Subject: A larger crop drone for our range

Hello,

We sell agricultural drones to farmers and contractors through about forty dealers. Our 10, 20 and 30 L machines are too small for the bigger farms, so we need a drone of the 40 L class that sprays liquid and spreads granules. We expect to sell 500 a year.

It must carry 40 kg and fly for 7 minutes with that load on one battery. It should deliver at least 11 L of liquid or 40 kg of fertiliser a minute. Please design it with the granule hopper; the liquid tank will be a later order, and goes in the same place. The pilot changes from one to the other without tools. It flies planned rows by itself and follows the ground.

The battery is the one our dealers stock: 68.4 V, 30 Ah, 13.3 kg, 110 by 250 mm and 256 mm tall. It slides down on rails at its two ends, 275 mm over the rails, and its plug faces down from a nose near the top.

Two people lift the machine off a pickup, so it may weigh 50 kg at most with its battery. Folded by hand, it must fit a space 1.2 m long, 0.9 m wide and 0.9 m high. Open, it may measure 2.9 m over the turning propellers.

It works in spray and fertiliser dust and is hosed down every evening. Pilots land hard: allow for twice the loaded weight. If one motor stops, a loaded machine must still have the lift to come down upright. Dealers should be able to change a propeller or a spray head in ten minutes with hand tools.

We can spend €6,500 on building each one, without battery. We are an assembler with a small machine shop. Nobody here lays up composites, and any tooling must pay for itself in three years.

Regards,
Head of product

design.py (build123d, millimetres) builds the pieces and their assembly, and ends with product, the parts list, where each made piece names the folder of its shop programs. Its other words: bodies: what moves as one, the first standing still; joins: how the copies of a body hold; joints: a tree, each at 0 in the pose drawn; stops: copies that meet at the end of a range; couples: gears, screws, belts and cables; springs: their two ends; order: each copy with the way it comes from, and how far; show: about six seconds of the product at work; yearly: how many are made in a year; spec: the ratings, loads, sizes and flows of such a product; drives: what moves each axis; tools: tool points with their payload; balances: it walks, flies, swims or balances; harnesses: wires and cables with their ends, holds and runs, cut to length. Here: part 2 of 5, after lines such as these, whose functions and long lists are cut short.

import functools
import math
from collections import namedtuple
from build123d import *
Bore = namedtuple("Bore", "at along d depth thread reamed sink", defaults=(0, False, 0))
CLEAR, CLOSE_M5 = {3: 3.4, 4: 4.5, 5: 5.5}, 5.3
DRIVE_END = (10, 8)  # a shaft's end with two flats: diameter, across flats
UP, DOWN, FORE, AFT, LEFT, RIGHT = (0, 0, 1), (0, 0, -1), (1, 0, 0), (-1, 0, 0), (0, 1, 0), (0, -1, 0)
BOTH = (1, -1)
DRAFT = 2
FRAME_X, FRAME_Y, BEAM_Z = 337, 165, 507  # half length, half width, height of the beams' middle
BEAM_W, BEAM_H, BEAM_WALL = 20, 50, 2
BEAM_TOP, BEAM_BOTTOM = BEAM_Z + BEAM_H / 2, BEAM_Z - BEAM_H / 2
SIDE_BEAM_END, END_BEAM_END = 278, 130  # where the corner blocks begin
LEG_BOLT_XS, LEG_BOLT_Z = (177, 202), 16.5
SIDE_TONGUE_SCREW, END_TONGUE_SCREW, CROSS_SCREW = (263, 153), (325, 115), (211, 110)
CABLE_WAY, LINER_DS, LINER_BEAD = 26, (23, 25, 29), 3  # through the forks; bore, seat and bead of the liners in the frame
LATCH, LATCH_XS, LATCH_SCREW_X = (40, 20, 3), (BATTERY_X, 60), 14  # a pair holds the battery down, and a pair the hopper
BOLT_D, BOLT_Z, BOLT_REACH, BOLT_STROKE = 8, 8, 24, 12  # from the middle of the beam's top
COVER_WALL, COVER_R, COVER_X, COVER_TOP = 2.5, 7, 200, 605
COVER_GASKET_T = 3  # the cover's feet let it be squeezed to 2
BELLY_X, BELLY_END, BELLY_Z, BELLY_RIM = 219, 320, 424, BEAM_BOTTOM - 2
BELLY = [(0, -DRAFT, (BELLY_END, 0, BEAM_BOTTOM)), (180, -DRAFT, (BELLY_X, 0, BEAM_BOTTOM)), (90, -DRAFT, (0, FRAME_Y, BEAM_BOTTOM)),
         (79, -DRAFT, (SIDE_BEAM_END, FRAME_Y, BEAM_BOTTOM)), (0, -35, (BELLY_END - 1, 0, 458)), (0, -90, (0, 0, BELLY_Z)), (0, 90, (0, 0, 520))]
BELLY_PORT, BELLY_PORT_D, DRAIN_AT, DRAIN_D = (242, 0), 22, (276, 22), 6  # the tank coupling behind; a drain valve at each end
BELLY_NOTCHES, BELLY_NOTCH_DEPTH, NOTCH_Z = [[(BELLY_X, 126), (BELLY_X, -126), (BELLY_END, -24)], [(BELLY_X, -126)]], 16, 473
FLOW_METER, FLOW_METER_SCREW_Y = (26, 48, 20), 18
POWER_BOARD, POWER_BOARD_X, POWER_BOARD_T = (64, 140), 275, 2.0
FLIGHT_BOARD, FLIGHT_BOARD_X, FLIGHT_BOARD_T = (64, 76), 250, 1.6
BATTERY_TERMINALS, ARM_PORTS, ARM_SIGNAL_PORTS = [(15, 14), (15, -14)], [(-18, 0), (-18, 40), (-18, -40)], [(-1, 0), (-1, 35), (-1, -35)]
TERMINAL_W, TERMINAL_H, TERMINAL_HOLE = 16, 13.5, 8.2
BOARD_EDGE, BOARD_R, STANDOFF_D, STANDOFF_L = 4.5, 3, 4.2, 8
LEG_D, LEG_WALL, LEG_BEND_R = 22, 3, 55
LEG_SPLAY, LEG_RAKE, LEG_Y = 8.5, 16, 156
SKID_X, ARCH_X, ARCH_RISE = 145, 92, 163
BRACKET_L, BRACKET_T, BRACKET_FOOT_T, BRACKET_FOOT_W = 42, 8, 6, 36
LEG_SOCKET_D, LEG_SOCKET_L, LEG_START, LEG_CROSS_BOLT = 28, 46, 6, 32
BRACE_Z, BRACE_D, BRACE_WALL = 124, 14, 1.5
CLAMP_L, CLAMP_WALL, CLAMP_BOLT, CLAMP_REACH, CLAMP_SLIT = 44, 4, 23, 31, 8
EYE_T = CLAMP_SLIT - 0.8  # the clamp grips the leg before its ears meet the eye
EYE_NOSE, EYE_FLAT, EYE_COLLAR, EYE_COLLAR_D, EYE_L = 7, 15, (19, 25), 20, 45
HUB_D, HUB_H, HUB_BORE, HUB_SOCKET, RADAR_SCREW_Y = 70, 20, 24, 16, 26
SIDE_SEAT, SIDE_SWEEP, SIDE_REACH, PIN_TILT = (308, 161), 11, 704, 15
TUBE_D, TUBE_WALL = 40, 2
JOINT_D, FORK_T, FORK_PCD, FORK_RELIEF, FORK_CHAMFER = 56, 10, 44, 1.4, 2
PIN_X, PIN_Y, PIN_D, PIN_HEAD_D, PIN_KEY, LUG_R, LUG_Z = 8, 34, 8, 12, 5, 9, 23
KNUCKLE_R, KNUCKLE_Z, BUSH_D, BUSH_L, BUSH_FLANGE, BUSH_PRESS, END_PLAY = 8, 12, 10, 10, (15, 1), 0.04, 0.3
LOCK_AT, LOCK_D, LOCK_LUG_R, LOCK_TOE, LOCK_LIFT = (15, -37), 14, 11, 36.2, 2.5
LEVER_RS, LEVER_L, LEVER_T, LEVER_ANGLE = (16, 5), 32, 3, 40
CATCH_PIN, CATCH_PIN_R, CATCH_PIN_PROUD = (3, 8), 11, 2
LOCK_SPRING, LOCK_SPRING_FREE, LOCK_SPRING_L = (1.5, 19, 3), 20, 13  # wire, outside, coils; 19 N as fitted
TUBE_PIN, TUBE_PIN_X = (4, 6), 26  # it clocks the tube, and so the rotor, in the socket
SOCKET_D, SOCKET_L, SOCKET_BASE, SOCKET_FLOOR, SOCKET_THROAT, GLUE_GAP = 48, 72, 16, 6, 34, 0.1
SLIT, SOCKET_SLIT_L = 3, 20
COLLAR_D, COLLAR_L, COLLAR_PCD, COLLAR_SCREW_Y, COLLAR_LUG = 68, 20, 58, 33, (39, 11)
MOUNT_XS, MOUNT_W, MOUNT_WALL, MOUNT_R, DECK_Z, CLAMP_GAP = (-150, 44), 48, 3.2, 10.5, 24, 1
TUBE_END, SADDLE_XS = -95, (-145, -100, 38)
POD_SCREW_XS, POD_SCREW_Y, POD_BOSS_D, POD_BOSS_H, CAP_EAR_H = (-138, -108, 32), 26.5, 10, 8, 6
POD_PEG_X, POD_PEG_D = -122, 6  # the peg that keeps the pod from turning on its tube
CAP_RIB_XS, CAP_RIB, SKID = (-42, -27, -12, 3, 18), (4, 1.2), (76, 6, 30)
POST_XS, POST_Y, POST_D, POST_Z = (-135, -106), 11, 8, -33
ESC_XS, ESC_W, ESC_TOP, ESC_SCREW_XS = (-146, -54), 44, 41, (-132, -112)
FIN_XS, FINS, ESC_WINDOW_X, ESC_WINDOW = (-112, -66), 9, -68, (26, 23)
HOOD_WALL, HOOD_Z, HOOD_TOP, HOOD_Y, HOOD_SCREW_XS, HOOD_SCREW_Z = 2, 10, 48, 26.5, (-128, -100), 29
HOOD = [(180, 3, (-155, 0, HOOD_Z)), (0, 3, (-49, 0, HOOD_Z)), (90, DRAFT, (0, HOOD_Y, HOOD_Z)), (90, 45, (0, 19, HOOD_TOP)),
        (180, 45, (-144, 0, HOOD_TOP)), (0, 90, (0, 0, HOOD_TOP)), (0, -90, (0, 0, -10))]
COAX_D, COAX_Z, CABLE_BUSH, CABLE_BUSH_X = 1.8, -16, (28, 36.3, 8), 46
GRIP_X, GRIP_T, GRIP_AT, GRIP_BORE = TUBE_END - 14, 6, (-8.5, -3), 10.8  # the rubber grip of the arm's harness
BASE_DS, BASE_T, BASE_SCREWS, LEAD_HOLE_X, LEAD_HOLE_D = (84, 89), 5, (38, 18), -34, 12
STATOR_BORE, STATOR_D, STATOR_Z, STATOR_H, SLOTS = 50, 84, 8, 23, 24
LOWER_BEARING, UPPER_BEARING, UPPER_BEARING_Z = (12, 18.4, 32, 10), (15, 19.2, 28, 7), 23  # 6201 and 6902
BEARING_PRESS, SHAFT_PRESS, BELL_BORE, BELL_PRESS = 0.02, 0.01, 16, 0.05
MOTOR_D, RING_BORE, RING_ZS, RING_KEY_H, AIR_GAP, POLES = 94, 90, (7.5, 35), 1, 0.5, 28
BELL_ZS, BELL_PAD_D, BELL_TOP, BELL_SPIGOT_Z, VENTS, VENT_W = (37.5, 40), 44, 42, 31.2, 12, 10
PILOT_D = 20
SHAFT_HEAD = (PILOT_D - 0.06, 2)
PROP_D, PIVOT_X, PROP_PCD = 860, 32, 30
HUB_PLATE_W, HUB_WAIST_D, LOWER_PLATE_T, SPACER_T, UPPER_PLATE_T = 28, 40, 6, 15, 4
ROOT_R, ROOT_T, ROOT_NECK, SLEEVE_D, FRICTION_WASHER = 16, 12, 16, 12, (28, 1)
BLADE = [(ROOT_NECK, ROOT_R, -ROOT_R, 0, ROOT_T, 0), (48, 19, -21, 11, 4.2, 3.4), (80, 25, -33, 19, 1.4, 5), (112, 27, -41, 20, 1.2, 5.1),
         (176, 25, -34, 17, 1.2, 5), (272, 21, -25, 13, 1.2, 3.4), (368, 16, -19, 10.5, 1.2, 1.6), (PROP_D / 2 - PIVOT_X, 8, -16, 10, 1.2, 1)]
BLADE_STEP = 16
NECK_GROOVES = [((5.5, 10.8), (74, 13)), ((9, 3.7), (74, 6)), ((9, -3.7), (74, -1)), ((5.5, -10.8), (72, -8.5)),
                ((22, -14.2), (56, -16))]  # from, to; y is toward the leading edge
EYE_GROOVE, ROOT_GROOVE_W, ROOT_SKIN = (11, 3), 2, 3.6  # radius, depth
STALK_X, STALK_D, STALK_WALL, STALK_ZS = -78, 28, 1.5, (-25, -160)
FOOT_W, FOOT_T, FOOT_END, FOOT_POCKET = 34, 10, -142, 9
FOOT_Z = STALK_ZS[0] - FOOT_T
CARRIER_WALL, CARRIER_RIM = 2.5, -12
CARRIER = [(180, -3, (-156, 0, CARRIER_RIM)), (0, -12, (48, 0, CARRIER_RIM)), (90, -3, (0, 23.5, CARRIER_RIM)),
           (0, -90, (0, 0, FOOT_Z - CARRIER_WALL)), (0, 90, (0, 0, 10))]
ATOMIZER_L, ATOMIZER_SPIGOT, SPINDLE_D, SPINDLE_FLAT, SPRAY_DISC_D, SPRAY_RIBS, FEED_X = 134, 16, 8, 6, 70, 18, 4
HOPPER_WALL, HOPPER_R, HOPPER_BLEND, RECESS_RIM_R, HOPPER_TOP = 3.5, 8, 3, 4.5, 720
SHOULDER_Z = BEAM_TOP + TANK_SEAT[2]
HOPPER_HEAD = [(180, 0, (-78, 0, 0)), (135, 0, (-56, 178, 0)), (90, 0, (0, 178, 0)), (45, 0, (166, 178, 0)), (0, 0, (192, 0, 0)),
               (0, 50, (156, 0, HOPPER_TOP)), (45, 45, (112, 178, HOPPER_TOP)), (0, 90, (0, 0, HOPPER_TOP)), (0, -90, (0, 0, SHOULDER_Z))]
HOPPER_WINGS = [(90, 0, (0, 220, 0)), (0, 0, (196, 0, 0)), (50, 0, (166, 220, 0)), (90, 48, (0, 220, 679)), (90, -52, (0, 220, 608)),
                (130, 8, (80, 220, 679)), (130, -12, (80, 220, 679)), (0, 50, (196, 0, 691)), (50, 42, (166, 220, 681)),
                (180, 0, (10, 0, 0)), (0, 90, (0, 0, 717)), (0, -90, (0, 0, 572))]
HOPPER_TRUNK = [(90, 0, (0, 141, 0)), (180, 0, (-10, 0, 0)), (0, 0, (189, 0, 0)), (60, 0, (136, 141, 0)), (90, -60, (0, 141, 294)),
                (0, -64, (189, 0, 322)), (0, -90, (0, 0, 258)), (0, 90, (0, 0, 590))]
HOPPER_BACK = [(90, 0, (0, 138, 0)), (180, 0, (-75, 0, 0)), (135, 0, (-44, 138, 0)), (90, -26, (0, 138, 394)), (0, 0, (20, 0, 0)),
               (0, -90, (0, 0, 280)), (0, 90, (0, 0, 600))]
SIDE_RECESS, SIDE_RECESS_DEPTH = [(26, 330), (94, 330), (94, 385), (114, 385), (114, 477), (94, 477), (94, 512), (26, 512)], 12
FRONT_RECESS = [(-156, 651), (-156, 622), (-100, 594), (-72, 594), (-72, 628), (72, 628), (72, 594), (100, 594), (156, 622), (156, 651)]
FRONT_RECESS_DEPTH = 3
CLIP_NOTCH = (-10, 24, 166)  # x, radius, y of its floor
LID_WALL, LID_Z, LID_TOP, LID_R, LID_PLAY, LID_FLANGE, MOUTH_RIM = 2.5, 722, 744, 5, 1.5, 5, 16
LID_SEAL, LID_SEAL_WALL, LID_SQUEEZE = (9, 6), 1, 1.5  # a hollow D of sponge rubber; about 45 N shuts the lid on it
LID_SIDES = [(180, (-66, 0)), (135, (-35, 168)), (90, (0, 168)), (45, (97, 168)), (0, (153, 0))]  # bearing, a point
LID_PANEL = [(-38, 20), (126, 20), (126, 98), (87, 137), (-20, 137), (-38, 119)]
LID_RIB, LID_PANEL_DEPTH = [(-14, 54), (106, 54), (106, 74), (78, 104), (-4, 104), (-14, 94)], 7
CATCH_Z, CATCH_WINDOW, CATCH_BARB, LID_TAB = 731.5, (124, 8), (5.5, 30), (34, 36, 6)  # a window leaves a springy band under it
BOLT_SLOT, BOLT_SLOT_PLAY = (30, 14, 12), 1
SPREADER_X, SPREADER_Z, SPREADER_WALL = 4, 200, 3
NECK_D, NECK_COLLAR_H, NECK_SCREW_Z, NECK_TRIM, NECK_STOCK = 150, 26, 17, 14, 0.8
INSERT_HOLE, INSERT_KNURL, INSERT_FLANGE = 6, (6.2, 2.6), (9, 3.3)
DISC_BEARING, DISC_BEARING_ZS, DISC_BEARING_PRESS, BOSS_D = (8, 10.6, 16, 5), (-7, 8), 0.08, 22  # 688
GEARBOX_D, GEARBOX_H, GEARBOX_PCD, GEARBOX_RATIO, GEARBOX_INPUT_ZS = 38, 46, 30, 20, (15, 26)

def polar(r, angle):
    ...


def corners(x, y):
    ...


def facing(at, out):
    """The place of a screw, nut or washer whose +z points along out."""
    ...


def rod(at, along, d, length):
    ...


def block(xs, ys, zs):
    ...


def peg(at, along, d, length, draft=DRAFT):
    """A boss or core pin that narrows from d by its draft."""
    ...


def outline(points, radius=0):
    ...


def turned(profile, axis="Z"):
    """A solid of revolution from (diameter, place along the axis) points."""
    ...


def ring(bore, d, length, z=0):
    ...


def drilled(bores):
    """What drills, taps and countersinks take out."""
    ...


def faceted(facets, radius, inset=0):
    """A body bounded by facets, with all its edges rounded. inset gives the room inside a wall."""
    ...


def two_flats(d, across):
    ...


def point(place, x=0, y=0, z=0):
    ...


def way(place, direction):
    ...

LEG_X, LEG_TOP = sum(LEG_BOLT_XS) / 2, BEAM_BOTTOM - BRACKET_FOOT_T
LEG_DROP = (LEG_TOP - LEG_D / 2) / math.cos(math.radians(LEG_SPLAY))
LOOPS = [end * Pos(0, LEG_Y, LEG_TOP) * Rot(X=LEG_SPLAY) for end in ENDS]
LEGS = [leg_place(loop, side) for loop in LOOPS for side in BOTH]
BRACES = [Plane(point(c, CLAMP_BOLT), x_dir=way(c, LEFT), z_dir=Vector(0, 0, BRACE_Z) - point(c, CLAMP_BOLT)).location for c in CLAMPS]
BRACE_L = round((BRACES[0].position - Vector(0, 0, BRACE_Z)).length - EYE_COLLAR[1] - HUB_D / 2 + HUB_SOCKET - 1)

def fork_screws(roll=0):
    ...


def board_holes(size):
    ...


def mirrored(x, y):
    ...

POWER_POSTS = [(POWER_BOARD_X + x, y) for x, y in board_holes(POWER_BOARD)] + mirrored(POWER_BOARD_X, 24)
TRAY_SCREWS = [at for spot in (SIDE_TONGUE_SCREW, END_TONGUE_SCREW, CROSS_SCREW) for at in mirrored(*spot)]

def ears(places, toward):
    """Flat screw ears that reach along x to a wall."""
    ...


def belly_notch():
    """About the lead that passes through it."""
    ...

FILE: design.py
def belly_cover(notches, holes=()):
    """Both come from one mould, with change-over inserts. holes: (diameter, place)."""
    with BuildPart() as part:
        add(faceted(BELLY, COVER_R))
        split(bisect_by=Plane.XY.offset(BELLY_RIM), keep=Keep.BOTTOM)
        with BuildSketch(Plane.XY.offset(BELLY_RIM)):
            add(ears(mirrored(*CROSS_SCREW), BELLY_X + 5))
            add(ears(mirrored(*END_TONGUE_SCREW), END_TONGUE_SCREW[0] - 12))
        extrude(amount=-COVER_WALL)
        with BuildSketch(Plane.XY.offset(BELLY_RIM)):  # feet that set the gasket's squeeze
            with Locations(*TRAY_SCREWS[2:]):
                Circle(4)
                Circle(CLEAR[4] / 2, mode=Mode.SUBTRACT)
        extrude(amount=BEAM_BOTTOM - BELLY_RIM)
        add(faceted(BELLY, COVER_R, COVER_WALL), mode=Mode.SUBTRACT)
        add([rod((*at, BELLY_Z), UP, d, COVER_WALL) for d, at in [(DRAIN_D, DRAIN_AT), *holes]], mode=Mode.SUBTRACT)
        for x, y in notches:
            with BuildSketch(Plane.YZ.offset(x)):
                with Locations((y, NOTCH_Z)):
                    add(belly_notch())
            extrude(amount=6, both=True, mode=Mode.SUBTRACT)
    return part.part


def make_front_belly_cover():
    return belly_cover(BELLY_NOTCHES[0])


def make_rear_belly_cover():
    return belly_cover(BELLY_NOTCHES[1], [(BELLY_PORT_D, BELLY_PORT), *((CLEAR[4], at) for at in mirrored(BELLY_PORT[0], FLOW_METER_SCREW_Y))])


def make_belly_gasket():
    slant = (BELLY_END + 1 - SIDE_BEAM_END) * math.tan(math.radians(SIDE_SWEEP))
    half = [(BELLY_X - 1, FRAME_Y), (SIDE_BEAM_END, FRAME_Y), (BELLY_END + 1, FRAME_Y - slant)]
    rim = outline(half + [(x, -y) for x, y in half[::-1]], COVER_R)
    with BuildPart() as part:
        with BuildSketch(Plane.XY.offset(BEAM_BOTTOM - COVER_GASKET_T)):
            add(rim)
            offset(amount=-5, mode=Mode.SUBTRACT)
        extrude(amount=COVER_GASKET_T)
    return part.part


def bare_board(size, thickness, holes):
    with BuildPart() as part:
        with BuildSketch():
            RectangleRounded(*size, BOARD_R)
            with Locations(*holes):
                Circle(1.6, mode=Mode.SUBTRACT)
        extrude(amount=thickness)
    return part.part


def make_power_board():
    with BuildPart() as part:
        add(bare_board(POWER_BOARD, POWER_BOARD_T, [(x - POWER_BOARD_X, y) for x, y in POWER_POSTS]))
        add([rod((x, y, 0), UP, TERMINAL_HOLE, POWER_BOARD_T) for x, y in BATTERY_TERMINALS], mode=Mode.SUBTRACT)
    return part.part


def make_flight_board():
    return bare_board(FLIGHT_BOARD, FLIGHT_BOARD_T, board_holes(FLIGHT_BOARD))


# ======== Landing gear

def loop_corners():
    """The corners of the loop's centre line in its own plane, from one leg's top to the other's."""
    down, out = polar(LEG_START, LEG_RAKE)
    half = [(LEG_X + out, -down), (LEG_X + LEG_DROP * math.tan(math.radians(LEG_RAKE)), -LEG_DROP), (SKID_X, -LEG_DROP), (ARCH_X, ARCH_RISE - LEG_DROP)]
    return half + [(-x, z) for x, z in half[::-1]]


LEG_SOCKET_BORES = [Bore((LEG_SOCKET_D / 2, 0, LEG_CROSS_BOLT), AFT, CLEAR[5], LEG_SOCKET_D + 1)]
LOOP_BORES = [Bore(point(top, LEG_D / 2, 0, LEG_CROSS_BOLT), way(top, AFT), CLEAR[5], LEG_D + 1) for top in (LOOPS[0].inverse() * leg for leg in LEGS[:2])]


def make_landing_loop():
    with BuildPart() as part:
        with BuildLine(Plane.XZ) as path:
            FilletPolyline(*loop_corners(), radius=LEG_BEND_R)
        line = path.wires()[0]
        with BuildSketch(Plane(line @ 0, x_dir=LEFT, z_dir=line % 0)):
            Circle(LEG_D / 2)
            Circle(LEG_D / 2 - LEG_WALL, mode=Mode.SUBTRACT)
        sweep(path=line)
        add(drilled(LOOP_BORES), mode=Mode.SUBTRACT)
    return part.part


BRACKET_BORES = [Bore((x - LEG_X, BRACKET_T, s * LEG_BOLT_Z), RIGHT, CLEAR[5], BRACKET_T + 1) for x in LEG_BOLT_XS for s in BOTH]


def bracket_section():
    """An angle round the beam's lower outer edge, about the middle of the beam's outer face."""
    top, under, toe = BEAM_H / 2, -BEAM_H / 2 - BRACKET_FOOT_T, BRACKET_T - BRACKET_FOOT_W
    return outline([(0, top), (0, -top), (toe, -top), (toe, under), (BRACKET_T, under), (BRACKET_T, top - 2), (BRACKET_T - 2, top)])


def make_leg_bracket():
    with BuildPart() as part:
        with BuildSketch(Plane.YZ):
            add(bracket_section())
        extrude(amount=BRACKET_L / 2, both=True)
        add(drilled(BRACKET_BORES), mode=Mode.SUBTRACT)
    return part.part


def make_leg_socket():
    with BuildPart() as part:
        add(ring(LEG_D + 2 * GLUE_GAP, LEG_SOCKET_D, LEG_SOCKET_L + 10, -10))
        split(bisect_by=Plane((0, 0, 0), z_dir=way(LEGS[0].inverse(), DOWN)))
        add(drilled(LEG_SOCKET_BORES), mode=Mode.SUBTRACT)
    return part.part


CLAMP_BORES = [Bore((CLAMP_BOLT, CLAMP_SLIT / 2 + CLAMP_WALL, 0), RIGHT, CLEAR[5], CLAMP_SLIT + 2 * CLAMP_WALL + 1)]


def brace_clamp_section():
    with BuildSketch() as sketch:
        Circle(LEG_D / 2 + CLAMP_WALL - 1)
        RectangleRounded(CLAMP_REACH, CLAMP_SLIT + 2 * CLAMP_WALL, 1.5, align=(Align.MIN, Align.CENTER))
        Circle(LEG_D / 2, mode=Mode.SUBTRACT)
        Rectangle(CLAMP_REACH + 1, CLAMP_SLIT, align=(Align.MIN, Align.CENTER), mode=Mode.SUBTRACT)
    return sketch.sketch


def make_brace_clamp():
    with BuildPart() as part:
        extrude(brace_clamp_section(), CLAMP_L / 2, both=True)
        add(drilled(CLAMP_BORES), mode=Mode.SUBTRACT)
    return part.part


EYE_SPIGOT = BRACE_D - 2 * BRACE_WALL - 2 * GLUE_GAP
EYE_PROFILE = [(0, -EYE_NOSE), (BRACE_D - 4, -EYE_NOSE), (BRACE_D, 2 - EYE_NOSE), (BRACE_D, EYE_COLLAR[0]), (EYE_COLLAR_D, EYE_COLLAR[0]),
               (EYE_COLLAR_D, EYE_COLLAR[1]), (EYE_SPIGOT, EYE_COLLAR[1]), (EYE_SPIGOT, EYE_L - 1), (EYE_SPIGOT - 2, EYE_L), (0, EYE_L)]
EYE_BORES = [Bore((EYE_T / 2, 0, 0), AFT, CLEAR[5], EYE_T + 1)]


def make_brace_end():
    with BuildPart() as part:
        add(turned(EYE_PROFILE))
        add([block((s * EYE_T / 2, s * BRACE_D), (-BRACE_D, BRACE_D), (-EYE_NOSE, EYE_FLAT)) for s in BOTH], mode=Mode.SUBTRACT)
        add(drilled(EYE_BORES), mode=Mode.SUBTRACT)
    return part.part


def make_brace_tube():
    return ring(BRACE_D - 2 * BRACE_WALL, BRACE_D, BRACE_L)


HUB_BORES = [*(Bore(way(brace, DOWN) * (HUB_D / 2), way(brace, UP), BRACE_D + 2 * GLUE_GAP, HUB_SOCKET + 8, reamed=True) for brace in BRACES),
             *(Bore((0, s * RADAR_SCREW_Y, HUB_H / 2), DOWN, CLEAR[4], HUB_H + 1) for s in BOTH)]


def make_brace_hub():
    with BuildPart() as part:
        add(ring(HUB_BORE, HUB_D, HUB_H, -HUB_H / 2))
        for cut in drilled(HUB_BORES):
            add(cut, mode=Mode.SUBTRACT)
    return part.part


# ======== Arm folds

LUG_GAP = KNUCKLE_Z + BUSH_FLANGE[1]
FORK_YS = (LOCK_AT[1] - LOCK_LUG_R, PIN_Y + LUG_R)
FORK_SINK = (9.5, 5.4)  # counterbores for ISO 4762 M5
FORK_BORES = [Bore((0, y, z), AFT, CLOSE_M5, FORK_T + 1) for y, z in fork_screws()]


def lug_bores(hand):
    """For the hinge pin and its head, the lock and its catch. Two hands keep the levers of the side arms on top."""
    top, down = hand * LUG_Z, (0, 0, -hand)
    return [Bore((PIN_X, PIN_Y, top), down, PIN_D, 2 * LUG_Z + 2, reamed=True), Bore((PIN_X, PIN_Y, top), down, PIN_HEAD_D, LUG_Z - LUG_GAP + 2, reamed=True),
            Bore((*LOCK_AT, top), down, LOCK_D, 2 * LUG_Z + 2, reamed=True),
            Bore((LOCK_AT[0] - CATCH_PIN_R, LOCK_AT[1], top), down, CATCH_PIN[0], CATCH_PIN[1] - CATCH_PIN_PROUD + 1, reamed=True)]


def lug_faces(hand):
    return -hand * LUG_GAP, hand * (LUG_GAP + END_PLAY)


def fork_relief():
    """Room for the knuckle; its floor is the stop of the fold."""
    with BuildSketch() as sketch:
        with Locations((PIN_Y - KNUCKLE_R, 0)):
            RectangleRounded(4 * KNUCKLE_R, 2 * LUG_GAP - 0.8, 6.5, align=(Align.MIN, Align.CENTER))
    return sketch.sketch


def fork_section():
    with BuildSketch() as sketch:
        with Locations((0, FORK_YS[1])):
            Rectangle(FORK_T, FORK_YS[1] - FORK_YS[0], align=Align.MAX)
        for (x, y), radius in (((PIN_X, PIN_Y), LUG_R), (LOCK_AT, LOCK_LUG_R)):
            with Locations((x, y)):
                Circle(radius)
                Rectangle(x, 2 * radius, align=(Align.MAX, Align.CENTER))
    return sketch.sketch


def fork_outline():
    with BuildSketch() as sketch:
        Circle(JOINT_D / 2)
        with Locations((sum(FORK_YS) / 2, 0)):
            Rectangle(FORK_YS[1] - FORK_YS[0], 2 * LUG_Z)
        fillet(sketch.vertices().filter_by(lambda v: abs(v.X) < JOINT_D / 2), 8)
    return sketch.sketch


def hinge_fork(hand):
    with BuildPart() as part:
        extrude(fork_section(), JOINT_D / 2 + 1, both=True)
        with BuildSketch(Plane.YZ):
            add(fork_outline())
            Circle(CABLE_WAY / 2, mode=Mode.SUBTRACT)
        extrude(amount=JOINT_D, both=True, mode=Mode.INTERSECT)
        add(block((0, JOINT_D), (-JOINT_D, JOINT_D), lug_faces(hand)), mode=Mode.SUBTRACT)
        with BuildSketch(Plane.YZ):
            add(fork_relief())
        extrude(amount=-FORK_RELIEF, mode=Mode.SUBTRACT)
        chamfer(part.edges().filter_by(GeomType.CIRCLE).filter_by(lambda e: abs(e.radius - CABLE_WAY / 2) < 0.01).sort_by(Axis.X)[-1], FORK_CHAMFER)
        add([rod((0, y, z), AFT, *FORK_SINK) for y, z in fork_screws()], mode=Mode.SUBTRACT)
        for cut in drilled([*lug_bores(hand), *FORK_BORES]):
            add(cut, mode=Mode.SUBTRACT)
    return part.part


def make_lh_hinge_fork():
    return hinge_fork(1)


def make_rh_hinge_fork():
    return hinge_fork(-1)


SOCKET_BORE = TUBE_D + GLUE_GAP
SOCKET_INSIDE = [(SOCKET_BORE + 1, SOCKET_L), (SOCKET_BORE, SOCKET_L - 0.5), (SOCKET_BORE, SOCKET_FLOOR), (SOCKET_THROAT, SOCKET_FLOOR),
                 (SOCKET_THROAT, 2), (SOCKET_THROAT + 4, 0)]
SOCKET_OUTSIDE = [(SOCKET_D - 1, SOCKET_L), (SOCKET_D, SOCKET_L - 0.5), (SOCKET_D, SOCKET_BASE)]
SOCKET_BORES = [Bore((PIN_X, PIN_Y, KNUCKLE_Z), DOWN, BUSH_D, 2 * KNUCKLE_Z + 2, reamed=True),
                Bore((TUBE_PIN_X, SOCKET_D / 2, 0), RIGHT, TUBE_PIN[0], TUBE_PIN[1], reamed=True)]
LOCK_FIT = LOCK_D - 0.04


def socket_section():
    """A ring, with a knuckle for the pin and a toe for the lock."""
    with BuildSketch() as sketch:
        Circle(JOINT_D / 2)
        Rectangle(PIN_Y + KNUCKLE_R, 2 * KNUCKLE_Z, align=(Align.MIN, Align.CENTER))
        Rectangle(LOCK_TOE, 2 * KNUCKLE_Z, align=(Align.MAX, Align.CENTER))
        Circle(SOCKET_THROAT / 2, mode=Mode.SUBTRACT)
    return sketch.sketch


def make_arm_socket():
    with BuildPart() as part:
        with BuildSketch(Plane.YZ):
            add(socket_section())
        extrude(amount=SOCKET_BASE)
        fillet(part.edges().filter_by(Axis.Z).group_by(Axis.Y)[-1].sort_by(Axis.X)[0], KNUCKLE_R)
        with BuildSketch(Plane((LOCK_AT[0] + LOCK_D / 2, LOCK_AT[1], 0))):  # the lock's seat
            SlotCenterToCenter(LOCK_D, LOCK_D)
        extrude(amount=KNUCKLE_Z, both=True, mode=Mode.SUBTRACT)
        add(turned([(0, SOCKET_L), *SOCKET_OUTSIDE, (0, SOCKET_BASE)], "X"))
        add(turned([(0, SOCKET_L), *SOCKET_INSIDE, (0, 0)], "X"), mode=Mode.SUBTRACT)
        with BuildSketch(Plane.XZ):
            with Locations((SOCKET_L, 0)):
                SlotOverall(2 * SOCKET_SLIT_L, SLIT)
        extrude(amount=SOCKET_D, both=True, mode=Mode.SUBTRACT)
        for cut in drilled(SOCKET_BORES):
            add(cut, mode=Mode.SUBTRACT)
    return part.part


COLLAR_BORES = [Bore((COLLAR_L / 2, -COLLAR_SCREW_Y, COLLAR_LUG[1]), DOWN, 5, 2 * COLLAR_LUG[1] + 4, 2 * COLLAR_LUG[1] + 2),
                Bore((COLLAR_L / 2, -COLLAR_SCREW_Y, COLLAR_LUG[1]), DOWN, CLEAR[5], COLLAR_LUG[1])]


def collar_section(bore=SOCKET_D):
    with BuildSketch() as sketch:
        Circle(COLLAR_D / 2)
        with Locations((5 - COLLAR_SCREW_Y, 0)):
            Rectangle(20, COLLAR_D, align=(Align.MAX, Align.CENTER), mode=Mode.SUBTRACT)
        RectangleRounded(COLLAR_LUG[0], 2 * COLLAR_LUG[1], 1.5, align=(Align.MAX, Align.CENTER))
        Circle(bore / 2, mode=Mode.SUBTRACT)
        with PolarLocations(COLLAR_PCD / 2, 6, -125, 300):
            Circle(2, mode=Mode.SUBTRACT)
    return sketch.sketch


def make_arm_collar():
    with BuildPart() as part:
        with BuildSketch(Plane.YZ):
            add(collar_section())
        extrude(amount=COLLAR_L)
        Box(COLLAR_L, COLLAR_D, SLIT, align=(Align.MIN, Align.MAX, Align.CENTER), mode=Mode.SUBTRACT)
        for cut in drilled(COLLAR_BORES):
            add(cut, mode=Mode.SUBTRACT)
    return part.part


PIN_FIT, PIN_HEAD_FIT, PIN_TOP, PIN_SHOULDER, PIN_TIP = PIN_D - 0.04, PIN_HEAD_D - 0.04, LUG_Z + 1, 1 - LUG_Z, -LUG_Z - 11
PIN_PROFILE = [(0, PIN_TOP), (PIN_HEAD_D - 1, PIN_TOP), (PIN_HEAD_FIT, PIN_TOP - 0.5), (PIN_HEAD_FIT, LUG_GAP + 0.3), (PIN_HEAD_FIT - 0.6, LUG_GAP),
               (PIN_FIT, LUG_GAP), (PIN_FIT, PIN_SHOULDER + 0.4), (PIN_FIT - 0.8, PIN_SHOULDER), (6, PIN_SHOULDER), (6, PIN_TIP + 0.7), (4.6, PIN_TIP), (0, PIN_TIP)]
PIN_SOCKET = Bore((0, 0, PIN_TOP), DOWN, PIN_KEY, 5.5)


def make_hinge_pin():
    """A shoulder pin with an M6 end and a hexagon socket. Its head slides in one lug, and the conical washer under its nut
    draws the bushes' flanges against the other with 4 kN: about 8 N m of friction, which holds an arm wherever it is left."""
    with BuildPart() as part:
        add(turned(PIN_PROFILE))
        with BuildSketch(Plane.XY.offset(PIN_TOP)):
            RegularPolygon(PIN_KEY / 2 + 0.03, 6, major_radius=False)
        extrude(amount=1.5 - PIN_SOCKET.depth, mode=Mode.SUBTRACT)
        add(drilled([PIN_SOCKET]), mode=Mode.SUBTRACT)
    return part.part


LOCK_TOP, LOCK_BUTTON_Z, LOCK_GUIDE_D = LUG_Z + LEVER_T - 0.2, -LUG_Z - LOCK_SPRING_L, LOCK_SPRING[1] - 2 * LOCK_SPRING[0] - 0.4
LOCK_PROFILE = [(0, LOCK_TOP), (DRIVE_END[0], LOCK_TOP), (DRIVE_END[0], LUG_Z), (LOCK_D - 1, LUG_Z), (LOCK_FIT, LUG_Z - 0.5), (LOCK_FIT, -LUG_Z - LOCK_LIFT),
                (LOCK_GUIDE_D, -LUG_Z - LOCK_LIFT), (LOCK_GUIDE_D, LOCK_BUTTON_Z), (LOCK_SPRING[1], LOCK_BUTTON_Z), (LOCK_SPRING[1], LOCK_BUTTON_Z - 2),
                (0, LOCK_BUTTON_Z - 2)]
LOCK_NOTCH_ZS, LOCK_BORE = (-LUG_GAP - LOCK_LIFT, LUG_GAP), Bore((0, 0, LOCK_TOP), DOWN, 4, 10, 8)


def make_lock_shaft():
    """Half of it is cut away between the lugs. Shut, the other half lies in the seat on the socket's toe, and the arm's load
    passes through its axis, so cannot turn it. Half a turn lets the toe by."""
    with BuildPart() as part:
        add(turned(LOCK_PROFILE))
        add(block((-LOCK_D, LOCK_D), (0, -LOCK_D), LOCK_NOTCH_ZS), mode=Mode.SUBTRACT)
        add([block((-LOCK_D, LOCK_D), (s * DRIVE_END[1] / 2, s * LOCK_D), (LUG_Z, LOCK_TOP)) for s in BOTH], mode=Mode.SUBTRACT)
        add(drilled([LOCK_BORE]), mode=Mode.SUBTRACT)
    return part.part


def make_lock_lever():
    """The lock's spring keeps it on the catch pin, shut or open, until the button at the shaft's other end is pressed."""
    hub, tip = LEVER_RS
    flank = math.degrees(math.acos((hub - tip) / LEVER_L))
    with BuildPart() as part:
        with BuildSketch():
            with Locations(Rot(Z=LEVER_ANGLE)):
                Circle(hub)
                add(outline([polar(hub, flank), polar(hub, -flank), *((LEVER_L + x, y) for x, y in (polar(tip, -flank), polar(tip, flank)))]))
                with Locations((LEVER_L, 0)):
                    Circle(tip)
            add(two_flats(*(size + 0.1 for size in DRIVE_END)), mode=Mode.SUBTRACT)
            with PolarLocations(CATCH_PIN_R, 2):
                Circle(CLEAR[3] / 2, mode=Mode.SUBTRACT)
        extrude(amount=LEVER_T / 2, both=True)
    return part.part


def make_lock_spring():
    wire, d, coils = LOCK_SPRING
    return ring(d - 2 * wire, d, LOCK_SPRING_L)


# ======== Motor pods

POD_SCREWS = [at for x in POD_SCREW_XS for at in mirrored(x, POD_SCREW_Y)]
POSTS = [at for x in POST_XS for at in mirrored(x, POST_Y)]
MOTOR_SCREWS = corners(BASE_SCREWS[0] / 2, BASE_SCREWS[1] / 2)
MOUNT_BORES = [*(Bore((x, y, CLAMP_GAP / 2), UP, 4, POD_BOSS_H + 3, POD_BOSS_H + 1.5) for x, y in POD_SCREWS),
               *(Bore((x, y, DECK_Z), DOWN, CLEAR[4], 5) for x, y in MOTOR_SCREWS),
               *(Bore((x, 0, TUBE_D / 2), UP, CLEAR[4], 5, sink=9.4) for x in ESC_SCREW_XS)]


def channel(half_width, top, radius):
    """A drafted channel's outline with round shoulders, from a little under the tube's axis."""
    lean = math.tan(math.radians(DRAFT))
    with BuildSketch() as sketch:
        add(outline([(-half_width - lean, -1), (half_width + lean, -1), (half_width - top * lean, top), (top * lean - half_width, top)]))
        fillet(sketch.vertices().group_by(Axis.Y)[-1], radius)
    return sketch.sketch


def drafted_span(xs, side, draft=3):
    """All that lies between two drafted end faces, above (side 1) or below the pod's split."""
    lean, z = 60 * math.tan(math.radians(draft)), side * CLAMP_GAP / 2
    with BuildPart() as part:
        with BuildSketch(Plane.XZ):
            add(outline([(xs[0], z), (xs[1], z), (xs[1] - lean, z + side * 60), (xs[0] + lean, z + side * 60)]))
        extrude(amount=60, both=True)
    return part.part


def make_motor_mount(bores=MOUNT_BORES):
    with BuildPart() as room:
        with BuildSketch(Plane.YZ):
            add(channel(MOUNT_W / 2 - MOUNT_WALL, TUBE_D / 2, MOUNT_R - MOUNT_WALL))
        extrude(amount=200, both=True)
        add([drafted_span((x - 1.2, x + 1.2), 1, -2.5) for x in SADDLE_XS], mode=Mode.SUBTRACT)
    with BuildPart() as part:
        with BuildSketch(Plane.YZ):
            add(channel(MOUNT_W / 2, DECK_Z, MOUNT_R))
        extrude(amount=200, both=True)
        add([peg((x, y, 0), UP, POD_BOSS_D, POD_BOSS_H + CLAMP_GAP / 2) for x, y in POD_SCREWS])
        add(drafted_span(MOUNT_XS, 1), mode=Mode.INTERSECT)
        add(room.part, mode=Mode.SUBTRACT)
        add(rod((-200, 0, 0), FORE, TUBE_D - 0.02, 400), mode=Mode.SUBTRACT)  # the saddles bear on tube and lamp
        with BuildSketch(Plane.XY.offset(DECK_Z)):
            Circle(11)
            with Locations((LEAD_HOLE_X, 0)):
                Circle(LEAD_HOLE_D / 2 + 2)
            with Locations((ESC_WINDOW_X, 0)):
                RectangleRounded(*ESC_WINDOW, 3)
        extrude(amount=-6, taper=5, mode=Mode.SUBTRACT)
        for cut in drilled(bores):
            add(cut, mode=Mode.SUBTRACT)
    return part.part


CAP_R = TUBE_D / 2 + 2.6
CAP_BORES = [*(Bore((x, y, -CLAMP_GAP / 2), DOWN, CLEAR[4], CAP_EAR_H + 1) for x, y in POD_SCREWS),
             *(Bore((x, y, POST_Z), UP, 3, 9, 7) for x, y in POSTS)]


def cap_drain():
    """It is also the way to the atomizer."""
    return peg((STALK_X, 0, -12), DOWN, 24, 14, 5)


def make_mount_cap(bores=CAP_BORES):
    width, proud = CAP_RIB
    ribs = [p for x in CAP_RIB_XS for p in ((2 * CAP_R, x - width / 2 - 1), (2 * (CAP_R + proud), x - width / 2),
                                            (2 * (CAP_R + proud), x + width / 2), (2 * CAP_R, x + width / 2 + 1))]
    with BuildPart() as part:
        add(turned([(0, -200), (2 * CAP_R, -200), *ribs, (2 * CAP_R, 200), (0, 200)], "X"))
        add([peg((x, y - math.copysign(1, y), 0), DOWN, POD_BOSS_D + 2, CAP_EAR_H + CLAMP_GAP / 2, 3) for x, y in POD_SCREWS])
        add([peg((x, y, POST_Z), UP, POST_D, 26, -1.5) for x, y in POSTS])
        with BuildSketch(Plane((-6, 0, -TUBE_D / 2))):
            SlotOverall(SKID[0], SKID[1])
        extrude(amount=TUBE_D / 2 - SKID[2], taper=5)
        add(drafted_span(MOUNT_XS, -1), mode=Mode.INTERSECT)
        add(rod((-200, 0, 0), FORE, TUBE_D, 400), mode=Mode.SUBTRACT)
        add(peg((POD_PEG_X, 0, -TUBE_D / 2 - 0.5), UP, POD_PEG_D, TUBE_WALL + 0.5))
        add(cap_drain(), mode=Mode.SUBTRACT)
        for cut in drilled(bores):
            add(cut, mode=Mode.SUBTRACT)
    return part.part


def make_harness_grip():
    """Pushed into the tube's outer end, it takes the fold's pull off the controller's leads. Hose and cable of an atomizer pass beside it."""
    bore, d, length = CABLE_BUSH
    with BuildPart() as part:
        with BuildSketch():
            Circle(d / 2)
            Circle(bore / 2, mode=Mode.SUBTRACT)
            with Locations(GRIP_AT):
                Circle(GRIP_BORE / 2 + 3.4)
                Circle(GRIP_BORE / 2, mode=Mode.SUBTRACT)
        extrude(amount=GRIP_T / 2, both=True)
    return part.part


HOOD_SCREW_Y = HOOD_Y - (HOOD_SCREW_Z - 3 - HOOD_Z) * math.tan(math.radians(DRAFT))
HOOD_BORES = [Bore((x, s * HOOD_Y, HOOD_SCREW_Z), (0, -s, 0), CLEAR[3], 4) for x in HOOD_SCREW_XS for s in BOTH]


def make_controller_hood(bores=HOOD_BORES):
    with BuildPart() as part:
        add(faceted(HOOD, 2 * HOOD_WALL))
        add(faceted(HOOD, 2 * HOOD_WALL, HOOD_WALL), mode=Mode.SUBTRACT)
        split(bisect_by=Plane.XY.offset(HOOD_Z))
        add(rod((ESC_XS[0], 0, 0), AFT, TUBE_D + 1, 20), mode=Mode.SUBTRACT)
        with BuildSketch(Plane.YZ):
            add(channel(MOUNT_W / 2 + 0.4, DECK_Z + 0.4, MOUNT_R))
        extrude(amount=ESC_XS[1] - 5, mode=Mode.SUBTRACT)
        with BuildSketch(Plane((sum(FIN_XS) / 2, 0, HOOD_TOP))):
            RectangleRounded(FIN_XS[1] - FIN_XS[0] + 4, 31, 1.5)
        extrude(amount=-2 * HOOD_WALL, mode=Mode.SUBTRACT)
        for cut in drilled(bores):
            add(cut, mode=Mode.SUBTRACT)
    return part.part

# ======== Motors

BASE_TOP = UPPER_BEARING_Z + UPPER_BEARING[3]
STATOR_SEAT = STATOR_BORE - 0.05
BASE_OUTSIDE = [(BASE_DS[0], 0), (BASE_DS[1], BASE_T - 1), (BASE_DS[1], BASE_T), (STATOR_BORE + 4, BASE_T), (STATOR_BORE + 4, STATOR_Z),
                (STATOR_SEAT, STATOR_Z), (STATOR_SEAT, BASE_TOP - 1), (STATOR_SEAT - 2, BASE_TOP)]
LOWER_SEAT, UPPER_SEAT = (bearing[2] - BEARING_PRESS for bearing in (LOWER_BEARING, UPPER_BEARING))
BASE_INSIDE = [(LOWER_SEAT + 1, 0), (LOWER_SEAT, 0.5), (LOWER_SEAT, LOWER_BEARING[3]), (28, LOWER_BEARING[3]), (25, LOWER_BEARING[3] + 1.5),
               (25, UPPER_BEARING_Z), (UPPER_SEAT, UPPER_BEARING_Z), (UPPER_SEAT, BASE_TOP - 0.5), (UPPER_SEAT + 1, BASE_TOP)]
BASE_BORES = [*(Bore((x, y, 0), UP, 4, 12, 9) for x, y in MOTOR_SCREWS), Bore((LEAD_HOLE_X, 0, 0), UP, LEAD_HOLE_D, BASE_T + 1)]


def make_motor_base():
    """A shoulder over the lower bearing takes the lift, and one under the upper bearing the rotor's weight. Warmed to 80 C, it lets the
    upper bearing drop in with the shaft; the lower one is then pressed by both its rings. Both seats get retaining compound."""
    with BuildPart() as part:
        add(turned(BASE_OUTSIDE + BASE_INSIDE[::-1]))
        add(drilled(BASE_BORES), mode=Mode.SUBTRACT)
    return part.part


PROP_SCREWS = [polar(PROP_PCD / 2, 45 + 90 * k) for k in range(4)]
BELL_SPIGOT = RING_BORE - 0.08
BELL_ABOVE = [(BELL_PAD_D, BELL_TOP), (BELL_PAD_D + 2, BELL_ZS[1]), (MOTOR_D - 2, BELL_ZS[1]), (MOTOR_D, BELL_ZS[1] - 1)]
BELL_RIM = [(MOTOR_D, RING_ZS[1]), (BELL_SPIGOT, RING_ZS[1]), (BELL_SPIGOT, BELL_SPIGOT_Z + 0.4), (BELL_SPIGOT - 0.8, BELL_SPIGOT_Z)]
BELL_BOSS = [(23, BELL_SPIGOT_Z), (UPPER_BEARING[1] - 0.4, BASE_TOP + 0.5), (UPPER_BEARING[1] - 0.4, BASE_TOP)]
BELL_INSIDE = [(BELL_BORE, BASE_TOP), (BELL_BORE, BELL_TOP - 0.5), (BELL_BORE + 1, BELL_TOP)]
BELL_HOLLOW = (BELL_PAD_D, RING_BORE - 5)
BELL_BORES = [Bore((x, y, BELL_TOP), DOWN, 4, 14, 12.5) for x, y in PROP_SCREWS]


def make_motor_bell():
    with BuildPart() as part:
        add(turned(BELL_ABOVE + BELL_RIM + BELL_BOSS + BELL_INSIDE))
        with BuildSketch(Plane.XY.offset(BELL_ZS[0])):
            Circle(BELL_HOLLOW[1] / 2)
            Circle(BELL_HOLLOW[0] / 2, mode=Mode.SUBTRACT)
            with PolarLocations(RING_BORE / 2, VENTS):
                Rectangle(12, VENT_W)
        extrude(amount=BELL_SPIGOT_Z - BELL_ZS[0], mode=Mode.SUBTRACT)
        add(drilled(BELL_BORES), mode=Mode.SUBTRACT)
    return part.part


SHAFT_END, SHAFT_TOP = 0.3, BELL_TOP + SHAFT_HEAD[1]
LOWER_JOURNAL, UPPER_JOURNAL = (bearing[0] + SHAFT_PRESS for bearing in (LOWER_BEARING, UPPER_BEARING))
SHAFT_PROFILE = [(0, SHAFT_TOP), (SHAFT_HEAD[0] - 1, SHAFT_TOP), (SHAFT_HEAD[0], SHAFT_TOP - 0.5), (SHAFT_HEAD[0], BELL_TOP),
                 (BELL_BORE + BELL_PRESS, BELL_TOP), (BELL_BORE + BELL_PRESS, BASE_TOP + 1.2), (UPPER_JOURNAL, BASE_TOP + 0.2),
                 (UPPER_JOURNAL, UPPER_BEARING_Z), (UPPER_BEARING[0] - 0.4, UPPER_BEARING_Z - 1), (UPPER_BEARING[0] - 0.4, LOWER_BEARING[3]),
                 (LOWER_JOURNAL, LOWER_BEARING[3]), (LOWER_JOURNAL, SHAFT_END + 0.5), (LOWER_JOURNAL - 1, SHAFT_END), (0, SHAFT_END)]
SHAFT_BORE = Bore((0, 0, SHAFT_END), UP, 6, 15, 12)


def make_motor_shaft():
    with BuildPart() as part:
        add(turned(SHAFT_PROFILE))
        add(drilled([SHAFT_BORE]), mode=Mode.SUBTRACT)
    return part.part


# ======== Propellers

PIVOTS = [(s * PIVOT_X, 0) for s in BOTH]
LOWER_PLATE_BORES = [*(Bore((x, y, LOWER_PLATE_T), DOWN, 6, LOWER_PLATE_T + 4, LOWER_PLATE_T + 2) for x, y in PIVOTS),
                     *(Bore((x, y, LOWER_PLATE_T), DOWN, CLEAR[4], LOWER_PLATE_T + 1) for x, y in PROP_SCREWS),
                     Bore((0, 0, LOWER_PLATE_T), DOWN, PILOT_D, LOWER_PLATE_T + 2, reamed=True)]
UPPER_PLATE_BORES = [*(Bore((x, y, UPPER_PLATE_T), DOWN, 6.2, UPPER_PLATE_T + 1) for x, y in PIVOTS),
                     *(Bore((x, y, UPPER_PLATE_T), DOWN, CLEAR[4], UPPER_PLATE_T + 1) for x, y in PROP_SCREWS)]


def hub_plate_outline():
    with BuildSketch() as sketch:
        SlotCenterToCenter(2 * PIVOT_X, HUB_PLATE_W)
        Circle(HUB_WAIST_D / 2)
        fillet(sketch.vertices().filter_by(lambda v: abs(v.X) < HUB_WAIST_D / 2 and abs(v.Y) > 1), 8)
    return sketch.sketch


def make_lower_hub_plate():
    with BuildPart() as part:
        extrude(hub_plate_outline(), LOWER_PLATE_T)
        add(drilled(LOWER_PLATE_BORES), mode=Mode.SUBTRACT)
    return part.part


def make_upper_hub_plate():
    with BuildPart() as part:
        extrude(hub_plate_outline(), UPPER_PLATE_T)
        add(drilled(UPPER_PLATE_BORES), mode=Mode.SUBTRACT)
    return part.part


SPACER_BORES = [Bore((x, y, SPACER_T), DOWN, CLEAR[4], SPACER_T + 1) for x, y in PROP_SCREWS]


def spacer_section():
    """Its flanks stop the blades at a right angle."""
    with BuildSketch() as sketch:
        RectangleRounded(2 * (PIVOT_X - ROOT_R) - 0.4, 31, 3)
        Circle(9, mode=Mode.SUBTRACT)
        with PolarLocations(PIVOT_X - ROOT_R + 7, 2):  # room for the blades' gate marks
            Circle(8, mode=Mode.SUBTRACT)
    return sketch.sketch


def make_hub_spacer():
    with BuildPart() as part:
        extrude(spacer_section(), SPACER_T)
        add(drilled(SPACER_BORES), mode=Mode.SUBTRACT)
    return part.part


def blade_rows():
    """The blade's rows at even steps, on curves that pass through the given ones without overshooting."""
    rates = [[(v - u) / (b[0] - a[0]) for u, v in zip(a, b)] for a, b in zip(BLADE, BLADE[1:])]
    slopes = [rates[0], *([2 * p * q / (p + q) if p * q > 0 else 0 for p, q in zip(a, b)] for a, b in zip(rates, rates[1:])), rates[-1]]
    rows = []
    for a, b, leave, reach in zip(BLADE, BLADE[1:], slopes, slopes[1:]):
        h = b[0] - a[0]
        for t in (k * BLADE_STEP / h for k in range(round(h / BLADE_STEP))):
            rows.append([(1 + 2 * t) * (1 - t) ** 2 * u + t * (1 - t) ** 2 * h * p + t * t * (3 - 2 * t) * v + t * t * (t - 1) * h * q
                         for u, v, p, q in zip(a, b, leave, reach)])
    return [*rows, BLADE[-1]]


def blade_section(row, hand):
    x, lead, trail, pitch, edge, crown = row
    lean, chord = edge * math.tan(math.radians(DRAFT)), lead - trail
    at = lambda y, z: Vector(x, hand * y, z + y * math.tan(math.radians(pitch)))
    back = [at(lead - lean, edge / 2), at(lead - 0.1 * chord, edge / 2 + 1.5 * crown), at(lead - 0.55 * chord, edge / 2 + 0.8 * crown), at(trail + lean, edge / 2)]
    face = [at(trail, -edge / 2), at(lead - 0.55 * chord, -edge / 2), at(lead - 0.1 * chord, -edge / 2 - 0.3 * crown), at(lead, -edge / 2)]
    return Wire([Edge.make_bezier(*back), Edge.make_line(back[-1], face[0]), Edge.make_bezier(*face), Edge.make_line(face[-1], back[0])])


def blade_skin(hand):
    lean = ROOT_T * math.tan(math.radians(DRAFT))
    with BuildPart() as part:
        add(peg((0, 0, -ROOT_T / 2), UP, 2 * ROOT_R, ROOT_T))
        split(bisect_by=Plane.YZ, keep=Keep.BOTTOM)
        with BuildSketch(Plane.YZ):
            add(outline([(-ROOT_R, -ROOT_T / 2), (ROOT_R, -ROOT_T / 2), (ROOT_R - lean, ROOT_T / 2), (lean - ROOT_R, ROOT_T / 2)]))
        extrude(amount=ROOT_NECK)
        add(Solid.make_loft([blade_section(row, hand) for row in blade_rows()]))
    return part.part


def eye_groove(side):
    """It runs round the pivot with the load, alike on both faces."""
    r, depth = EYE_GROOVE
    with BuildPart() as part:
        with BuildSketch(Plane.XY.offset(side * ROOT_T / 2)):
            SlotArc(Edge.make_three_point_arc(polar(r, 80), (-r, 0), polar(r, -80)), ROOT_GROOVE_W)
        extrude(amount=-side * depth)
    return part.part


def neck_grooves(hand):
    with BuildPart() as part:
        with BuildSketch(Plane.XY.offset(-ROOT_T)):
            for start, end in NECK_GROOVES:
                start, end = (Vector(x, hand * y) for x, y in (start, end))
                SlotCenterPoint((start + end) / 2, end, ROOT_GROOVE_W + 0.6)
        extrude(amount=2 * ROOT_T, taper=1)
        add(Pos(Z=-ROOT_SKIN) * blade_skin(hand), mode=Mode.INTERSECT)
    return part.part


def blade(hand):
    with BuildPart() as part:
        add(blade_skin(hand))
        add([neck_grooves(hand), *(eye_groove(s) for s in BOTH)], mode=Mode.SUBTRACT)  # they keep the moulding free of voids
        add(peg((0, 0, -ROOT_T / 2), UP, SLEEVE_D + 0.1, ROOT_T, -0.55), mode=Mode.SUBTRACT)
    return part.part


def make_ccw_blade():
    return blade(1)


def make_cw_blade():
    return blade(-1)


# ======== Atomizers

CARRIER_FLOOR = FOOT_Z - CARRIER_WALL
FOOT_BORES = [Bore((x, y, POST_Z), DOWN, CLEAR[3], POST_Z - FOOT_Z + 1) for x, y in POSTS]


def foot_outline():
    with BuildSketch() as sketch:
        with Locations((STALK_X, 0)):
            Circle(FOOT_W / 2)
            Rectangle(STALK_X - FOOT_END, FOOT_W, align=(Align.MAX, Align.CENTER))
        fillet(sketch.vertices().group_by(Axis.X)[0], 3)
    return sketch.sketch


def make_stalk_foot():
    """Takes a knock on the atomizer from the stalk to the cap's four posts."""
    with BuildPart() as part:
        with BuildSketch(Plane.XY.offset(FOOT_Z)):
            add(foot_outline())
            with Locations((STALK_X, 0)):
                Circle((STALK_D + GLUE_GAP) / 2, mode=Mode.SUBTRACT)
        extrude(amount=FOOT_T)
        add([rod((x, y, POST_Z), UP, FOOT_POCKET, FOOT_T) for x, y in POSTS], mode=Mode.SUBTRACT)
        add(drilled(FOOT_BORES), mode=Mode.SUBTRACT)
    return part.part


def make_nozzle_carrier():
    """The shell round the stalk's foot."""
    with BuildPart() as part:
        add(faceted(CARRIER, 2 * CARRIER_WALL))
        add(faceted(CARRIER, 2 * CARRIER_WALL, CARRIER_WALL), mode=Mode.SUBTRACT)
        split(bisect_by=Plane.XY.offset(CARRIER_RIM), keep=Keep.BOTTOM)
        add([rod((-170, 0, 0), FORE, TUBE_D + 1, 20), rod((36, 0, 0), FORE, 2 * CAP_R + 1, 20)], mode=Mode.SUBTRACT)
        add(rod((STALK_X, 0, CARRIER_FLOOR), UP, STALK_D + 0.6, CARRIER_WALL), mode=Mode.SUBTRACT)
        add(rod((0, 0, CARRIER_FLOOR), UP, 4, CARRIER_WALL), mode=Mode.SUBTRACT)  # drain
        add([rod((x, y, CARRIER_FLOOR), UP, CLEAR[3], CARRIER_WALL) for x, y in POSTS], mode=Mode.SUBTRACT)
    return part.part


STALK_BORES = [Bore((0, s * STALK_D / 2, ATOMIZER_SPIGOT / 2), (0, -s, 0), CLEAR[3], STALK_WALL + 1) for s in BOTH]


def make_nozzle_stalk():
    with BuildPart() as part:
        add(ring(STALK_D - 2 * STALK_WALL, STALK_D, STALK_ZS[0] - STALK_ZS[1]))
        add(drilled(STALK_BORES), mode=Mode.SUBTRACT)
    return part.part


def make_spray_disc():
    with BuildPart() as part:
        add(turned([(0, 0), (SPRAY_DISC_D, 0), (SPRAY_DISC_D - 1, 2.5), (14, 2.5), (13, 5), (0, 5)]))
        with BuildSketch(Plane.XY.offset(2.5)):
            with PolarLocations(SPRAY_DISC_D / 2 - 10, SPRAY_RIBS):
                Rectangle(17, 1.5)
        extrude(amount=2)
        extrude(two_flats(SPINDLE_D + 0.1, SPINDLE_FLAT + 0.1), 5, mode=Mode.SUBTRACT)
    return part.part


# ======== Hopper and lid, in the frame's own coordinates

MOUTH_TOP = LID_TOP - LID_WALL - LID_SEAL[1] + LID_SQUEEZE
MOUTH_INSET = LID_WALL + LID_PLAY


def lid_facets(inset, top, bottom):
    sides = [(bearing, DRAFT, (x - polar(inset, bearing)[0], y - polar(inset, bearing)[1], LID_Z)) for bearing, (x, y) in LID_SIDES]
    return [*sides, (0, 90, (0, 0, top)), (0, -90, (0, 0, bottom))]


def mouth_outline(inset):
    """The lid's eight sides, drawn in by inset."""
    with BuildSketch() as sketch:
        Rectangle(600, 600)
        for bearing, (x, y) in LID_SIDES:
            for s in BOTH:
                with Locations(Pos(x, s * y) * Rot(Z=s * bearing) * Pos(X=-inset)):
                    Rectangle(900, 1800, align=(Align.MIN, Align.CENTER), mode=Mode.SUBTRACT)
        fillet(sketch.vertices(), 12)
    return sketch.sketch


def creases(part):
    """The edges at which two faces meet at an angle."""
    sides = {}
    for face in part.faces():
        for edge in face.edges():
            sides.setdefault(edge, []).append(face)
    return [edge for edge, faces in sides.items() if len(faces) == 2 and faces[0].normal_at(edge @ 0.5).get_angle(faces[1].normal_at(edge @ 0.5)) > 3]


def recess(floor, points, inset):
    """A hollow over this floor, with blends at its foot."""
    with BuildPart() as part:
        with BuildSketch(floor.offset(HOPPER_BLEND)):
            add(outline(points))
            offset(amount=-HOPPER_BLEND, kind=Kind.INTERSECTION)
            fillet(vertices(), HOPPER_R - 0.5)
        extrude(amount=30)
        offset(amount=HOPPER_BLEND + inset, kind=Kind.ARC)
    return part.part


@functools.cache
def hopper_skin(inset=0):
    """The hopper as it leaves the mould, shut at the mouth and under the neck."""
    (x, r, y), (length, height, depth) = CLIP_NOTCH, BOLT_SLOT
    with BuildPart() as slot:
        with BuildSketch(Plane.XZ.offset(HOPPER_TRUNK[0][2][1] - depth + HOPPER_BLEND)):
            with Locations((LATCH_XS[1], BEAM_TOP + BOLT_Z - BOLT_D / 2 - BOLT_SLOT_PLAY + height / 2)):
                SlotOverall(length - 2 * HOPPER_BLEND, height - 2 * HOPPER_BLEND)
        extrude(amount=depth)
        offset(amount=HOPPER_BLEND + inset, kind=Kind.ARC)
    with BuildPart() as hollows:
        add(rod((x, -y - HOPPER_BLEND, SHOULDER_Z + 2), RIGHT, 2 * (r - HOPPER_BLEND), 20))
        offset(amount=HOPPER_BLEND + inset, kind=Kind.ARC)
        add(recess(Plane.XZ.offset(HOPPER_TRUNK[0][2][1] - SIDE_RECESS_DEPTH), SIDE_RECESS, inset))
        add(slot.part)
        mirror(about=Plane.XZ)
        add(recess(Plane.YZ.offset(HOPPER_WINGS[1][2][0] - FRONT_RECESS_DEPTH), FRONT_RECESS, inset))
    with BuildPart() as part:
        for facets in (HOPPER_HEAD, HOPPER_WINGS, HOPPER_TRUNK, HOPPER_BACK, lid_facets(MOUTH_INSET, MOUTH_TOP, 690)):
            add(faceted(facets, HOPPER_R, inset))
        add(rod((SPREADER_X, 0, SPREADER_Z - NECK_TRIM + inset), UP, NECK_D + 2 * (NECK_STOCK - inset), 120))
        fillet(creases(part.part), HOPPER_BLEND + inset)
        add(hollows.part, mode=Mode.SUBTRACT)
        fillet(creases(part.part), RECESS_RIM_R - inset)
    return part.part


def catches():
    """The lid's outer face at its two catches: x outward."""
    lean = (CATCH_Z - LID_Z) * math.tan(math.radians(DRAFT))
    return [Pos(x, 0, CATCH_Z) * Rot(Z=bearing) * Pos(X=-lean) for bearing, (x, y) in (LID_SIDES[0], LID_SIDES[-1])]


def catch_barbs():
    foot, tip, low = -MOUTH_INSET - 2, CATCH_BARB[0] - MOUTH_INSET, -CATCH_WINDOW[1] / 2
    with BuildPart() as barb:
        with BuildSketch(Plane.XZ):
            add(outline([(foot, low), (tip, low), (tip, low + 0.5), (foot, low + 6.5)]))
        extrude(amount=CATCH_BARB[1] / 2, both=True)
    return [place * barb.part for place in catches()]


def make_hopper():
    with BuildPart() as part:
        add(hopper_skin())
        add(catch_barbs())
        add(hopper_skin(HOPPER_WALL), mode=Mode.SUBTRACT)
        split(bisect_by=Plane.XY.offset(SPREADER_Z))
        add(Pos(SPREADER_X, 0, SPREADER_Z) * ring(NECK_D, NECK_D + 10, NECK_COLLAR_H + 1), mode=Mode.SUBTRACT)
        with BuildSketch(Plane.XY.offset(MOUTH_TOP)):
            add(mouth_outline(MOUTH_INSET + MOUTH_RIM))
        extrude(amount=-2 * HOPPER_WALL, mode=Mode.SUBTRACT)
        add(drilled(NECK_BORES), mode=Mode.SUBTRACT)
    return part.part


def lid_skin(inset=0):
    with BuildPart() as part:
        add(faceted(lid_facets(0, LID_TOP, 690), LID_R, inset))
        floor, slope = LID_TOP - LID_PANEL_DEPTH - inset, 20
        shift = inset * math.tan(math.radians(45 - slope / 2))
        for s in BOTH:
            with BuildPart(mode=Mode.SUBTRACT):
                with BuildSketch(Plane.XY.offset(floor + 12)):
                    add(outline([(x, s * y) for x, y in LID_PANEL]))
                    offset(amount=shift + 2, kind=Kind.INTERSECTION)
                extrude(amount=-12, taper=slope)
                with BuildSketch(Plane.XY.offset(floor)):
                    add(outline([(x, s * y) for x, y in LID_RIB]))
                    offset(amount=-shift - 1, kind=Kind.INTERSECTION)
                extrude(amount=13, taper=slope, mode=Mode.SUBTRACT)
    return part.part


def catch_windows(reach=4):
    (w, h) = CATCH_WINDOW
    return [place * block((-LID_WALL - 0.4, reach), (-w / 2, w / 2), (-h / 2, h / 2)) for place in catches()]


def make_hopper_lid():
    front, (reach, width, lip) = LID_SIDES[-1][1][0], LID_TAB
    with BuildPart() as part:
        add(lid_skin())
        split(bisect_by=Plane.XY.offset(LID_Z))
        with BuildSketch(Plane.XY.offset(LID_Z)):  # the flange leaves the two bands free
            add(mouth_outline(-LID_FLANGE))
            Rectangle(600, CATCH_WINDOW[0], mode=Mode.SUBTRACT)
            with Locations((front - 1, 0)):
                Rectangle(reach + 1, width, align=(Align.MIN, Align.CENTER))
        extrude(amount=LID_WALL)
        with BuildSketch(Plane((front + reach, 0, LID_Z))):  # a finger hooked behind this lip draws the band off its barb, with 15 N
            Rectangle(LID_WALL, width, align=(Align.MAX, Align.CENTER))
        extrude(amount=-lip, taper=1)
        add(lid_skin(LID_WALL), mode=Mode.SUBTRACT)
        add(catch_windows(), mode=Mode.SUBTRACT)
    return part.part


def make_lid_gasket():
    """Drawn as the shut lid flattens it, a few tenths into the rim."""
    width, height = LID_SEAL[0], LID_SEAL[1] - LID_SQUEEZE + 0.3
    path = (Pos(Z=LID_TOP - LID_WALL) * mouth_outline(MOUTH_INSET + MOUTH_RIM - width / 2)).wire()
    side = path.edges().sort_by(Axis.X)[0].center()
    with BuildPart() as part:
        for wall, mode in ((0, Mode.ADD), (LID_SEAL_WALL, Mode.SUBTRACT)):
            with BuildSketch(Plane(side, x_dir=FORE, z_dir=LEFT)):
                SlotOverall(2 * (height - wall), width - 2 * wall, rotation=90)
                with Locations((0, wall)):
                    Rectangle(width, height, align=(Align.CENTER, Align.MIN), mode=Mode.INTERSECT)
            sweep(path=path, mode=mode)
        add(rod(side, DOWN, 2, 2 * LID_SEAL_WALL), mode=Mode.SUBTRACT)  # vent
    return part.part


# ======== Spreader

COLLAR_BORE = NECK_D + 0.4
COLLAR_OUTSIDE = COLLAR_BORE + 2 * SPREADER_WALL + 0.6
INSERT_R = math.sqrt((NECK_D / 2 - HOPPER_WALL) ** 2 - (INSERT_FLANGE[0] / 2) ** 2)
NECK_SCREWS, NECK_INSERTS = ([Rot(Z=45 + 90 * k) * facing((r, 0, NECK_SCREW_Z), FORE) for k in range(4)] for r in (COLLAR_OUTSIDE / 2 - 0.1, INSERT_R))
GEARBOX_SCREWS = [polar(GEARBOX_PCD / 2, 45 + 90 * k) for k in range(4)]
HOUSING_BORES = [*(Bore(at.position, way(at, DOWN), CLEAR[4], 5) for at in NECK_SCREWS),
                 *(Bore((x, y, -SPREADER_WALL), UP, CLEAR[3], SPREADER_WALL + 1, sink=6.9) for x, y in GEARBOX_SCREWS)]
NECK_BORES = [Bore(at.position + Vector(SPREADER_X, 0, SPREADER_Z) + way(at, DOWN) * 3, way(at, DOWN), INSERT_HOLE, 6) for at in NECK_SCREWS]
DISC_SEAT, DISC_SHOULDER = DISC_BEARING[2] - DISC_BEARING_PRESS, DISC_BEARING[2] - 2
